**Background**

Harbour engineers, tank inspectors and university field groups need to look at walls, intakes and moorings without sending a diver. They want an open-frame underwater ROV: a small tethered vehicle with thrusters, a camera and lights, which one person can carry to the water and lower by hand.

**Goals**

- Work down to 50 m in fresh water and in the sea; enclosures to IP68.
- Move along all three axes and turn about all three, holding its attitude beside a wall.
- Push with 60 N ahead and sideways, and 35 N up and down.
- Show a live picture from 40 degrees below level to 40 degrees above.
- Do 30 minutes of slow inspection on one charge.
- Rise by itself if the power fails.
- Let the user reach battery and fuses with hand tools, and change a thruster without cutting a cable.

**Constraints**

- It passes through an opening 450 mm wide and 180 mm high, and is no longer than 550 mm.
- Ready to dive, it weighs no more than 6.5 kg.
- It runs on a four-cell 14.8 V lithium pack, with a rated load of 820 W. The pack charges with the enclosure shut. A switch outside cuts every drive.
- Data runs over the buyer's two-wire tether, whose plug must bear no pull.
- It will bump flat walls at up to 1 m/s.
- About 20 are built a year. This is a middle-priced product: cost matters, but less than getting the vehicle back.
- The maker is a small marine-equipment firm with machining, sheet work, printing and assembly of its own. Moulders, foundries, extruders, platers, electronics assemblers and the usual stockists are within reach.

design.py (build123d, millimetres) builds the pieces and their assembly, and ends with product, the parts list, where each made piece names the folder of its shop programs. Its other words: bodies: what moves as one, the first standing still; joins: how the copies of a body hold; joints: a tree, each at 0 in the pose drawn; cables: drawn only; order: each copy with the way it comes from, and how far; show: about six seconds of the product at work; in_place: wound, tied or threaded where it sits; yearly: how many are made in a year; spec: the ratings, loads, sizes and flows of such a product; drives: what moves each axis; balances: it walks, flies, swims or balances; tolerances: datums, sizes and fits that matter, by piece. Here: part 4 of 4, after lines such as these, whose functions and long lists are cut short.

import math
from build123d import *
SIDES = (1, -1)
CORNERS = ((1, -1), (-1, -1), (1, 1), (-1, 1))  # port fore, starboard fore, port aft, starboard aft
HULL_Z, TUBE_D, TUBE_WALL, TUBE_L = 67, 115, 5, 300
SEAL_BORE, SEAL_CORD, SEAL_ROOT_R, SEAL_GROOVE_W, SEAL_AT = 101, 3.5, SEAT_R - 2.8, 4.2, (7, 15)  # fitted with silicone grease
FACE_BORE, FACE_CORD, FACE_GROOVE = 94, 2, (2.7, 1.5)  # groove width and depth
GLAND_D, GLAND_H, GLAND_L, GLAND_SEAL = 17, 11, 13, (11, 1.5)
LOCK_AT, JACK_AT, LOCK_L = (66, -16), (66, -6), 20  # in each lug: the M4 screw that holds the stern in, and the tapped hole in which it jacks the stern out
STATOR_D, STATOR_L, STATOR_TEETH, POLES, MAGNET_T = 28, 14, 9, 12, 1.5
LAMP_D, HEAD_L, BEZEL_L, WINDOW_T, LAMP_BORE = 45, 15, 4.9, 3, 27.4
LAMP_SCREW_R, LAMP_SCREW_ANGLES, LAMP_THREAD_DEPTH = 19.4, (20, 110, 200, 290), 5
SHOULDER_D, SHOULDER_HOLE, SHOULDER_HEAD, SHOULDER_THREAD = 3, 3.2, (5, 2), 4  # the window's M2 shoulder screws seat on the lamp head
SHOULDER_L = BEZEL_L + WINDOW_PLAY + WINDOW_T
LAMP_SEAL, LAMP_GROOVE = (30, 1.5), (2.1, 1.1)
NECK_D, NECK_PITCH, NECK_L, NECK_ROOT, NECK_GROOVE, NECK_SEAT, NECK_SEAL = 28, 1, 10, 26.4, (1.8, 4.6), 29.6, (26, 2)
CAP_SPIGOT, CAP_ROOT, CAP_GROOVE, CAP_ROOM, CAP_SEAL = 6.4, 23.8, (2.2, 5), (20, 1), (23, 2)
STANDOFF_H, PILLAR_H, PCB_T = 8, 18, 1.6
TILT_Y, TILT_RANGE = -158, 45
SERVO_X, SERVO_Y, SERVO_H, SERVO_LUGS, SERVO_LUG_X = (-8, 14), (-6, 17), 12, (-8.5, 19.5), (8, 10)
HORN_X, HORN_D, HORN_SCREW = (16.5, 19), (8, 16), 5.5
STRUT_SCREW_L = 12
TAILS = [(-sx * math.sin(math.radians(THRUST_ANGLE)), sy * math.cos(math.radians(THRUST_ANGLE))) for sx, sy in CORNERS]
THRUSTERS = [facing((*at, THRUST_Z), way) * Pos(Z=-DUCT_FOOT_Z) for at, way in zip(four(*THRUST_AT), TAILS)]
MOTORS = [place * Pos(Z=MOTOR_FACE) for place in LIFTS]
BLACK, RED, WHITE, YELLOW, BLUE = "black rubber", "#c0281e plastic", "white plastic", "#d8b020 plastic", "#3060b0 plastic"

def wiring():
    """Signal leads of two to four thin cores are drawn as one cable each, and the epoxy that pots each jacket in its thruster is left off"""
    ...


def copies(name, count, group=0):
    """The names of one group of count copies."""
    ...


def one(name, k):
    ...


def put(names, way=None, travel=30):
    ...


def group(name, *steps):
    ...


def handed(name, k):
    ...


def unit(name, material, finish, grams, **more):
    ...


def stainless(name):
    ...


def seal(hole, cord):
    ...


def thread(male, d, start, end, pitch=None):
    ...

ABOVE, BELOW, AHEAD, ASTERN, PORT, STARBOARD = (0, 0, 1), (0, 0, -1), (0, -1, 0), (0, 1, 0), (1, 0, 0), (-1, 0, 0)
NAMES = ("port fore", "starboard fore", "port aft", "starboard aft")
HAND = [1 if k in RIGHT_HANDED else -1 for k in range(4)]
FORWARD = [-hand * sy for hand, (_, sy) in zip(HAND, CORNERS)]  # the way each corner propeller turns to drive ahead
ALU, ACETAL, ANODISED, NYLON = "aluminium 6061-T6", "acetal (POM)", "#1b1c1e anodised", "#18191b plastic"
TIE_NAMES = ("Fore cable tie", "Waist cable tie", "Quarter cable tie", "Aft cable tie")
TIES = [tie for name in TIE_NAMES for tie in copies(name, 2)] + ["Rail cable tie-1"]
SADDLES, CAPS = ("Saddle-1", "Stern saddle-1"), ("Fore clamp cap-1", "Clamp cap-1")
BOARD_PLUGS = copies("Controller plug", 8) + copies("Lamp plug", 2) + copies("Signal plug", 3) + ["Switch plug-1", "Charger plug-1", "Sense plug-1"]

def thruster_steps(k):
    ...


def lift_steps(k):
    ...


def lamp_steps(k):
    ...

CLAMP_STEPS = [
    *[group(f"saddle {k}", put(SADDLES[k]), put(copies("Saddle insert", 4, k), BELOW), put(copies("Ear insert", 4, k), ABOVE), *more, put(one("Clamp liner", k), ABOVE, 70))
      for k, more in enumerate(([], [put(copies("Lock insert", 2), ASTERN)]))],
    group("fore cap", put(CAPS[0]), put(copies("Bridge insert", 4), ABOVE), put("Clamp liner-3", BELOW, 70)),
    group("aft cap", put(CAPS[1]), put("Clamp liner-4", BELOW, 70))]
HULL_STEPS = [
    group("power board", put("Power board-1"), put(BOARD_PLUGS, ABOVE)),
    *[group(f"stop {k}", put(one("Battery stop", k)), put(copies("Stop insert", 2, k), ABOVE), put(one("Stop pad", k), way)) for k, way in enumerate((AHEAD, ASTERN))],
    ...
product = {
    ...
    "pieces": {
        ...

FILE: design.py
        "Tether interface": unit("two-wire Ethernet tether interface 5 V 2 W", "FR4", "#24457a plastic", 16),
        "Speed controller": unit("reversible brushless speed controller 30 A 7 to 26 V", "FR4", "#24457a plastic", 7),
        "Battery": unit("lithium polymer battery 4S 14.8 V 5 Ah 25C with balancing protection board and thermistor", "lithium polymer", "#30343c plastic", 440),
        "Battery pad": unit("self-adhesive foam pad 3 mm", "foam", "black foam", 2),
        "Stop pad": unit("self-adhesive foam pad 5 mm", "foam", "black foam", 0.5),
        "Thermal pad": unit("self-adhesive insulating thermal gap pad 24 x 10 x 2, 5 W/mK", "silicone", "#8a8fa0 plastic", 1.5),
        "Battery strap": unit("hook-and-loop strap 16 mm", "fabric", "black fabric", 3, flexible=True),
        **{name: unit("releasable cable tie 2.5 mm", "PA6", "black plastic", 0.2, flexible=True) for name in (*TIE_NAMES, "Rail cable tie")},
        "Clamp liner": unit("self-adhesive polyester felt strip 20 x 2", "felt", "black fabric", 2),
        "Battery socket": unit("XT90 panel connector 90 A, socket", "PA6", "#eda33c plastic", 10),
        "Battery plug": unit("XT90 connector 90 A, plug", "PA6", "#eda33c plastic", 8),
        "Controller plug": unit("XT30 board connector with plug 15 A", "PA6", "#e0b030 plastic", 1.6),
        "Motor plug": unit("2 mm bullet connector with plug 20 A, in insulating sleeves", "PA6", "black plastic", 0.4),
        "USB plug": unit("USB type A plug, angled up", "PVC", "black plastic", 3),
        "Ethernet plug": unit("RJ45 plug, angled sideways", "PVC", BLUE, 3),
        "Driver plug": unit("JST GH three-pole connector with plug 1 A", "PA6", "white plastic", 0.2),
        "Lamp plug": unit("three-pole pluggable terminal block 3.5 mm 8 A", "PA6", "#5fb98a plastic", 3),
        "Signal plug": unit("JST XH three-pole connector with plug 3 A", "PA6", "white plastic", 0.6),
        "Switch plug": unit("JST PH two-pole connector with plug 2 A", "PA6", "white plastic", 0.25),
        "Charger plug": unit("JST XA two-pole connector with plug 3 A", "PA6", "white plastic", 0.5),
        "Sense plug": unit("JST ZH three-pole connector with plug 1 A", "PA6", "white plastic", 0.15),
        "Leak probe": unit("leak sensor probe, self-adhesive", "FR4", "#d8b020 plastic", 0.5),
        "Camera": unit("low-light USB camera board 32 x 32 with M12 lens 5 V 1 W", "FR4", "#101214 plastic", 14),
        "Servo": unit("metal-geared micro servo 5 V 0.16 N m", "ABS", "#24457a plastic", 9),
        "Servo horn": unit("metal-geared micro servo 5 V 0.16 N m", ALU, ANODISED, 1.5, threads=[thread(False, 2, (HORN_X[1], 0, s * HORN_SCREW), (HORN_X[0], 0, s * HORN_SCREW)) for s in SIDES]),
        "Standoff": unit("hex standoff M2.5 x 8, tapped through", ALU, "aluminium", 0.3, threads=[thread(False, 2.5, (0, 0, 0), (0, 0, STANDOFF_H))]),
        "Pillar": unit("hex standoff M2.5 x 18, male-female", ALU, "aluminium", 0.9, threads=[thread(True, 2.5, (0, 0, 0), (0, 0, -6)), thread(False, 2.5, (0, 0, PILLAR_H), (0, 0, PILLAR_H - 7))]),
        "Tube seal": seal(SEAL_BORE, SEAL_CORD),
        "Face seal": seal(FACE_BORE, FACE_CORD),
        "Port seal": seal(*GLAND_SEAL),
        "Lamp seal": seal(*LAMP_SEAL),
        "Neck seal": seal(*NECK_SEAL),
        "Cap seal": seal(*CAP_SEAL),
        "Strut screw": unit(f"countersunk thread-forming screw 3 x {STRUT_SCREW_L}, A4", "stainless steel 316", "stainless steel", 0.7, threads=[thread(True, 3, (0, 0, -1.5), (0, 0, -STRUT_SCREW_L), -1.3)]),
        "Window screw": unit(f"socket shoulder screw M2, shoulder {SHOULDER_D} x {SHOULDER_L:g}, A4", "stainless steel 316", "stainless steel", 0.8,
                             threads=[thread(True, 2, (0, 0, -SHOULDER_L), (0, 0, -SHOULDER_L - SHOULDER_THREAD))]),
        **{name: {"bought": "INSERT M3x5"} for name in ("Duct insert", "Lift insert", "Saddle insert", "Stop insert")},
        **{name: {"bought": "INSERT M4x8"} for name in ("Ear insert", "Bridge insert", "Lock insert")},
        **{name: stainless("ISO7380 M2.5x6") for name in ("Standoff screw", "Shelf screw", "Power board screw", "Interface screw")},
        **{name: stainless("ISO7380 M3x8") for name in ("Propeller screw", "Stern bulkhead screw", "Bow bulkhead screw", "Post screw", "Stop screw", "Yoke screw")},
        **{name: stainless("ISO7380 M3x10") for name in ("Foot screw", "Rail screw", "Saddle screw", "Lift duct screw", "Rack screw")},
        **{name: stainless("TAPPING 2.9x13") for name in ("Tail screw", "Nose screw", "Holder screw")},
        **{name: stainless("TAPPING 2.2x6.5") for name in ("Servo screw", "Camera screw")},
        **{name: stainless("TAPPING 2.9x9.5") for name in ("Bracket screw", "Socket screw")},
        "Trim screw": stainless("ISO7380 M4x6"),
        "Thrust washer": stainless("ISO7089 M5"),
        "Lamp cap screw": stainless("ISO4762 M2x16"),
        "Thruster screw": stainless("ISO7380 M3x12"),
        "Clamp screw": stainless("ISO7380 M4x16"),
        "Bridge screw": stainless("ISO7380 M4x12"),
        "Cover screw": stainless("ISO4762 M3x12"),
        "Lug screw": stainless("ISO4762 M3x16"),
        "Lock screw": stainless(f"ISO4762 M4x{LOCK_L}"),
        "Motor screw": stainless("ISO4762 M3x6"),
        "Horn screw": stainless("ISO4762 M2x5"),
        "Collar screw": stainless("ISO4026 M3x3"),
        "Propeller nut": stainless("ISO10511 M4"),
        "Port nut": {"bought": "ISO4035 M10", "material": ALU, "finish": "aluminium"},
    },
    "bodies": {
        "frame": ["Base plate-1"],
        **{f"{name} rotor": [one(p, k) for p in ("Rotor base", "Rotor ring", "Magnet cage", "Thrust washer", "Shaft", "Collar", "Collar screw")] + [handed("propeller", k)] + copies("Magnet", POLES, k) + copies("Propeller screw", 2, k) for k, name in enumerate(NAMES)},
        **{f"{name} lift rotor": [one(p, k) for p in ("Lift rotor", "Shaft clip", "Propeller nut")] + [handed("lift propeller", k)] + copies("Bearing inner ring", 2, k) for k, name in enumerate(NAMES)},
        "camera": ["Camera cradle-1", "Camera-1", "Servo horn-1"] + copies("Horn screw", 2) + copies("Camera screw", 4),
    },
    "joins": [
        *[[insert, one("Duct", k), "press"] for k in range(4) for insert in copies("Duct insert", 4, k)],
        *[[insert, one("Lift duct", k), "press"] for k in range(4) for insert in copies("Lift insert", 2, k)],
        *[[insert, SADDLES[k], "press"] for k in range(2) for insert in copies("Saddle insert", 4, k) + copies("Ear insert", 4, k)],
        *[[insert, CAPS[0], "press"] for insert in copies("Bridge insert", 4)],
        *[[insert, SADDLES[1], "press"] for insert in copies("Lock insert", 2)],
        *[[insert, one("Battery stop", k), "press"] for k in range(2) for insert in copies("Stop insert", 2, k)],
        *[[one("Stator", k), one("Motor base", k), "glue"] for k in range(4)],
        # Each sleeve is also shut in, its flange between the stem and the collar or rotor
        *[[sleeve, one("Motor base", k), "press"] for k in range(4) for sleeve in copies("Sleeve bearing", 2, k)],
        *[[one(name, k), one("Rotor base", k), how] for k in range(4) for name, how in (("Shaft", "press"), ("Rotor ring", "glue"), ("Magnet cage", "glue"), ("Thrust washer", "glue"))],
        *[[magnet, one("Rotor ring", k), "glue"] for k in range(4) for magnet in copies("Magnet", POLES, k)],
        # Collar, propeller, lift motor and thruster screws are set with thread-locker; only their threads are listed
        *[[liner, half, "glue"] for liner, half in zip(copies("Clamp liner", 4), SADDLES + CAPS)],
        *[["Lamp bridge-1", one("Lamp barrel", k), "clamp"] for k in range(2)],
        *[[one(name, k), one("Lamp head", k), "glue"] for k in range(2) for name in ("LED", "LED driver")],
        # Speed controllers lie on heat-conducting adhesive, which peels off for a change
        *[[name, "Controller rack-1", "glue"] for name in copies("Speed controller", 8)],
        *[[name, "Power board-1", "solder"] for name in BOARD_PLUGS],
        *[[name, one("Speed controller", k), "solder"] for k in range(8) for name in copies("Motor plug", 3, k)],
        *[[one("Driver plug", k), one("LED driver", k), "solder"] for k in range(2)],
        # The straps close by hook and loop, and the cable ties by their ratchets
        *[[strap, held, "tie"] for strap in copies("Battery strap", 2) for held in ("Battery-1", "Tray-1")],
        *[[tie, "Base plate-1", "tie"] for tie in TIES],
        *[[rib, "Tray-1", "glue"] for rib in copies("Tray rib", 2)],
        # Plugs are held by their sprung contacts or latch, and pulled by hand
        ["Battery plug-1", "Battery socket-1", "press"],
        *[[name, "Computer-1", "press"] for name in copies("USB plug", 2) + ["Ethernet plug-1"]],
        ["Battery pad-1", "Tray-1", "glue"],
        *[[one("Stop pad", k), one("Battery stop", k), "glue"] for k in range(2)],
        *[[pad, "Controller rack-1", "glue"] for pad in copies("Thermal pad", 2)],
        ["Flight controller-1", "Shelf-1", "glue"],  # foam tape
        ["Leak probe-1", "Stern bulkhead-1", "glue"],
    ],
    "joints": [
        *[{"name": f"{name} thruster", "type": "hinge", "on": "frame", "moves": f"{name} rotor", "at": list(THRUSTERS[k].position), "axis": [*TAILS[k], 0]} for k, name in enumerate(NAMES)],
        *[{"name": f"{name} lift", "type": "hinge", "on": "frame", "moves": f"{name} lift rotor", "at": list(MOTORS[k].position), "axis": ABOVE} for k, name in enumerate(NAMES)],
        {"name": "camera tilt", "type": "hinge", "on": "frame", "moves": "camera", "at": [SERVO_X[1], TILT_Y, HULL_Z], "axis": PORT, "range": [-TILT_RANGE, TILT_RANGE]},
    ],
    # Corner propellers take 0.3 N m at 3,000 rpm for 25 to 30 N; lift propellers 0.05 to 0.07 N m at 4,500 rpm for 11 N
    # The motors are flooded, and the water cools them and the lamps; their ratings hold under water only
    "drives": [
        *[{"joint": f"{name} thruster", "by": [one("Stator", k), one("Magnet", k * POLES)], "rated": 0.3, "peak": 0.36, "speed": 3000 * 6} for k, name in enumerate(NAMES)],
        *[{"joint": f"{name} lift", "by": [one("Lift stator", k), one("Lift rotor", k)], "rated": 0.08, "peak": 0.1, "speed": 4500 * 6} for k, name in enumerate(NAMES)],
        {"joint": "camera tilt", "by": ["Servo-1", "Servo horn-1"], "rated": 0.1, "peak": 0.16, "speed": 400},
    ],
    # It swims. With its cables it weighs about 5.7 kg and floats level with some 25 g to spare in fresh water, so it rises when the power fails.
    # In the sea it takes 12 more trim weights on screws of the same length: one on each aft seat, and two on each of the other six.
    # Its buoyancy acts 5.6 above its weight, and the lift thrusters hold its attitude
    "balances": True,
    # Rails: battery 14.8 V, 56 A at rated thrust and 66 A at peak, through the XT90 pair to the power board. There it splits into a port and a starboard rail,
    #   each behind a 0.5 milliohm shunt and two high-side MOSFETs; the main switch pulls their gates, so opening it cuts every drive.
    #   5 V 3 A from the board's synchronous converter, which has a 4 A wire fuse of its own, feeds computer, flight controller, tether interface and servo.
    # Corner motors (9 A, 10.8 at peak, 15 A fuse) and lift motors (4 A, 5 at peak, 7.5 A fuse): one 30 A speed controller each, fed by an XT30 plug and 16 AWG leads,
    #   with three bullet connectors to a three-core cable (6 mm, lift motors 4.5 mm) through a penetrator; each controller's pulse lead comes from the flight controller. They have no brakes and no encoders.
    # Lamps (0.8 A, resettable fuse): three-core cable from a green terminal to the plug on the driver in the lamp, dimmed by the flight controller.
    # Battery sense (25 mV an ampere, 1/11 of the volts), depth sensor (I2C), leak probe and servo: leads to the flight controller, which warns and surfaces on a low battery.
    # Flight controller and camera: USB to the computer, which also powers the camera.
    # Tether socket: one pair to the tether interface, and Ethernet from there to the computer; the other pair charges the battery at 2.5 A through a fuse and a diode, so the hull stays shut.
    # Plugs on the power board: the three 5 V outlets (XH) have 5 V on pin 1 and ground on pin 2; main switch (PH), charger (XA) and battery sense (ZH) each have a series of their own.
    # Heat at rated thrust: the controllers' 15 W pass through rack, stern bulkhead and flange to the water, at about 2 K a watt.
    #   The power board's 6 W go through two pads to the rack (3.5 K a watt) and to the hull's air (7 K a watt); it settles near 68 C in water of 25 C.
    "cables": wiring(),
    # To reach battery, disconnect and fuses the hull stays clamped: open the vent, release the cable ties and the tether, move the two lock screws to the lugs' tapped holes,
    #   jack the stern out of its seals with them, and draw it aft with the tray.
    # Screws in wetted aluminium go in with anti-seize paste, and the vehicle is rinsed after salt water.
    # The cables are potted in their penetrators. Their bullet connectors pass through port and nut, and are plugged in with the cap drawn back; the order lists no step for them
    "order": [
        *CLAMP_STEPS, put("Base plate-1"), put(copies("Foot", 4), BELOW), put(copies("Foot screw", 4), ABOVE), put("Tether yoke-1", BELOW), put(copies("Yoke screw", 4), ABOVE),
        put("@saddle 0", ABOVE), put("@saddle 1", ABOVE), put(copies("Saddle screw", 8), BELOW),
        *[step for k in range(4) for step in lift_steps(k)],
        put(copies("Side rail", 2), ABOVE, 80), put(copies("Rail screw", 6), BELOW), put(copies("Lift duct screw", 4, 0), ASTERN, 20), put(copies("Lift duct screw", 4, 1), AHEAD, 20),
        *[step for k in range(4) for step in thruster_steps(k)],
        *lamp_steps(0), *lamp_steps(1),
        group("bridge", put("Lamp bridge-1"), put("@lamp 0", AHEAD, 60), put("@lamp 1", AHEAD, 60), put("Holder screw-1", PORT), put("Holder screw-2", STARBOARD)),
        *HULL_STEPS, put("@hull", ABOVE, 130), put("@fore cap", ABOVE, 70), put("@aft cap", ABOVE, 70), put(copies("Clamp screw", 8), ABOVE),
        put("@bridge", ABOVE, 60), put(copies("Bridge screw", 4), ABOVE), put("@lamp cap 0", ASTERN), put("@lamp cap 1", ASTERN), put(copies("Lamp cap screw", 8), ASTERN),
        put("@stern", ASTERN, 350), put(copies("Lock screw", 2), ASTERN),
        {"put": TIES, "in_place": "tied"}, put(copies("Trim weight", 2), BELOW), put(copies("Trim screw", 2), BELOW),
    ],
    "show": [
        {"light": True, "move": {f"{name} lift": -720 * HAND[k] for k, name in enumerate(NAMES)}, "seconds": 1.2, "steady": True},
        {"move": {**{f"{name} thruster": 1080 * FORWARD[k] for k, name in enumerate(NAMES)}, "camera tilt": TILT_RANGE}, "seconds": 1.8, "steady": True},
        {"move": {**{f"{name} thruster": (1080 - 720 * CORNERS[k][0]) * FORWARD[k] for k, name in enumerate(NAMES)}, "camera tilt": -TILT_RANGE}, "seconds": 1.8, "steady": True},
        {"move": {**{f"{name} lift": 0 for name in NAMES}, "camera tilt": 0}, "seconds": 1.2, "steady": True},
    ],
    # Bezel and window are faced closely to length, so that the window screws' shoulders seat first
    "tolerances": {name: {"datums": [[LAMP_SCREW_R, 0, 0]], "features": [{"at": [LAMP_SCREW_R, 0, length], "place": 0.03}]} for name, length in (("Lamp bezel", BEZEL_L), ("Lamp window", WINDOW_T))},
    "spec": {"grams": 5300, "volts": 14.8, "watts": 820, "ip": 68,
             "loads": [{"on": one("Duct", k), "newtons": 25, "way": [-TAILS[k][0], -TAILS[k][1], 0]} for k in range(4)]
             + [{"on": one("Lift stator", k), "newtons": 11} for k in range(4)]
             # The pull of the battery plug, and the battery's push on either stop in a bump at 1 m/s
             + [{"on": "Battery socket-1", "newtons": 60, "way": ASTERN}]
             + [{"on": one("Battery stop", k), "newtons": 45, "way": way} for k, way in enumerate((ASTERN, AHEAD))]},
}
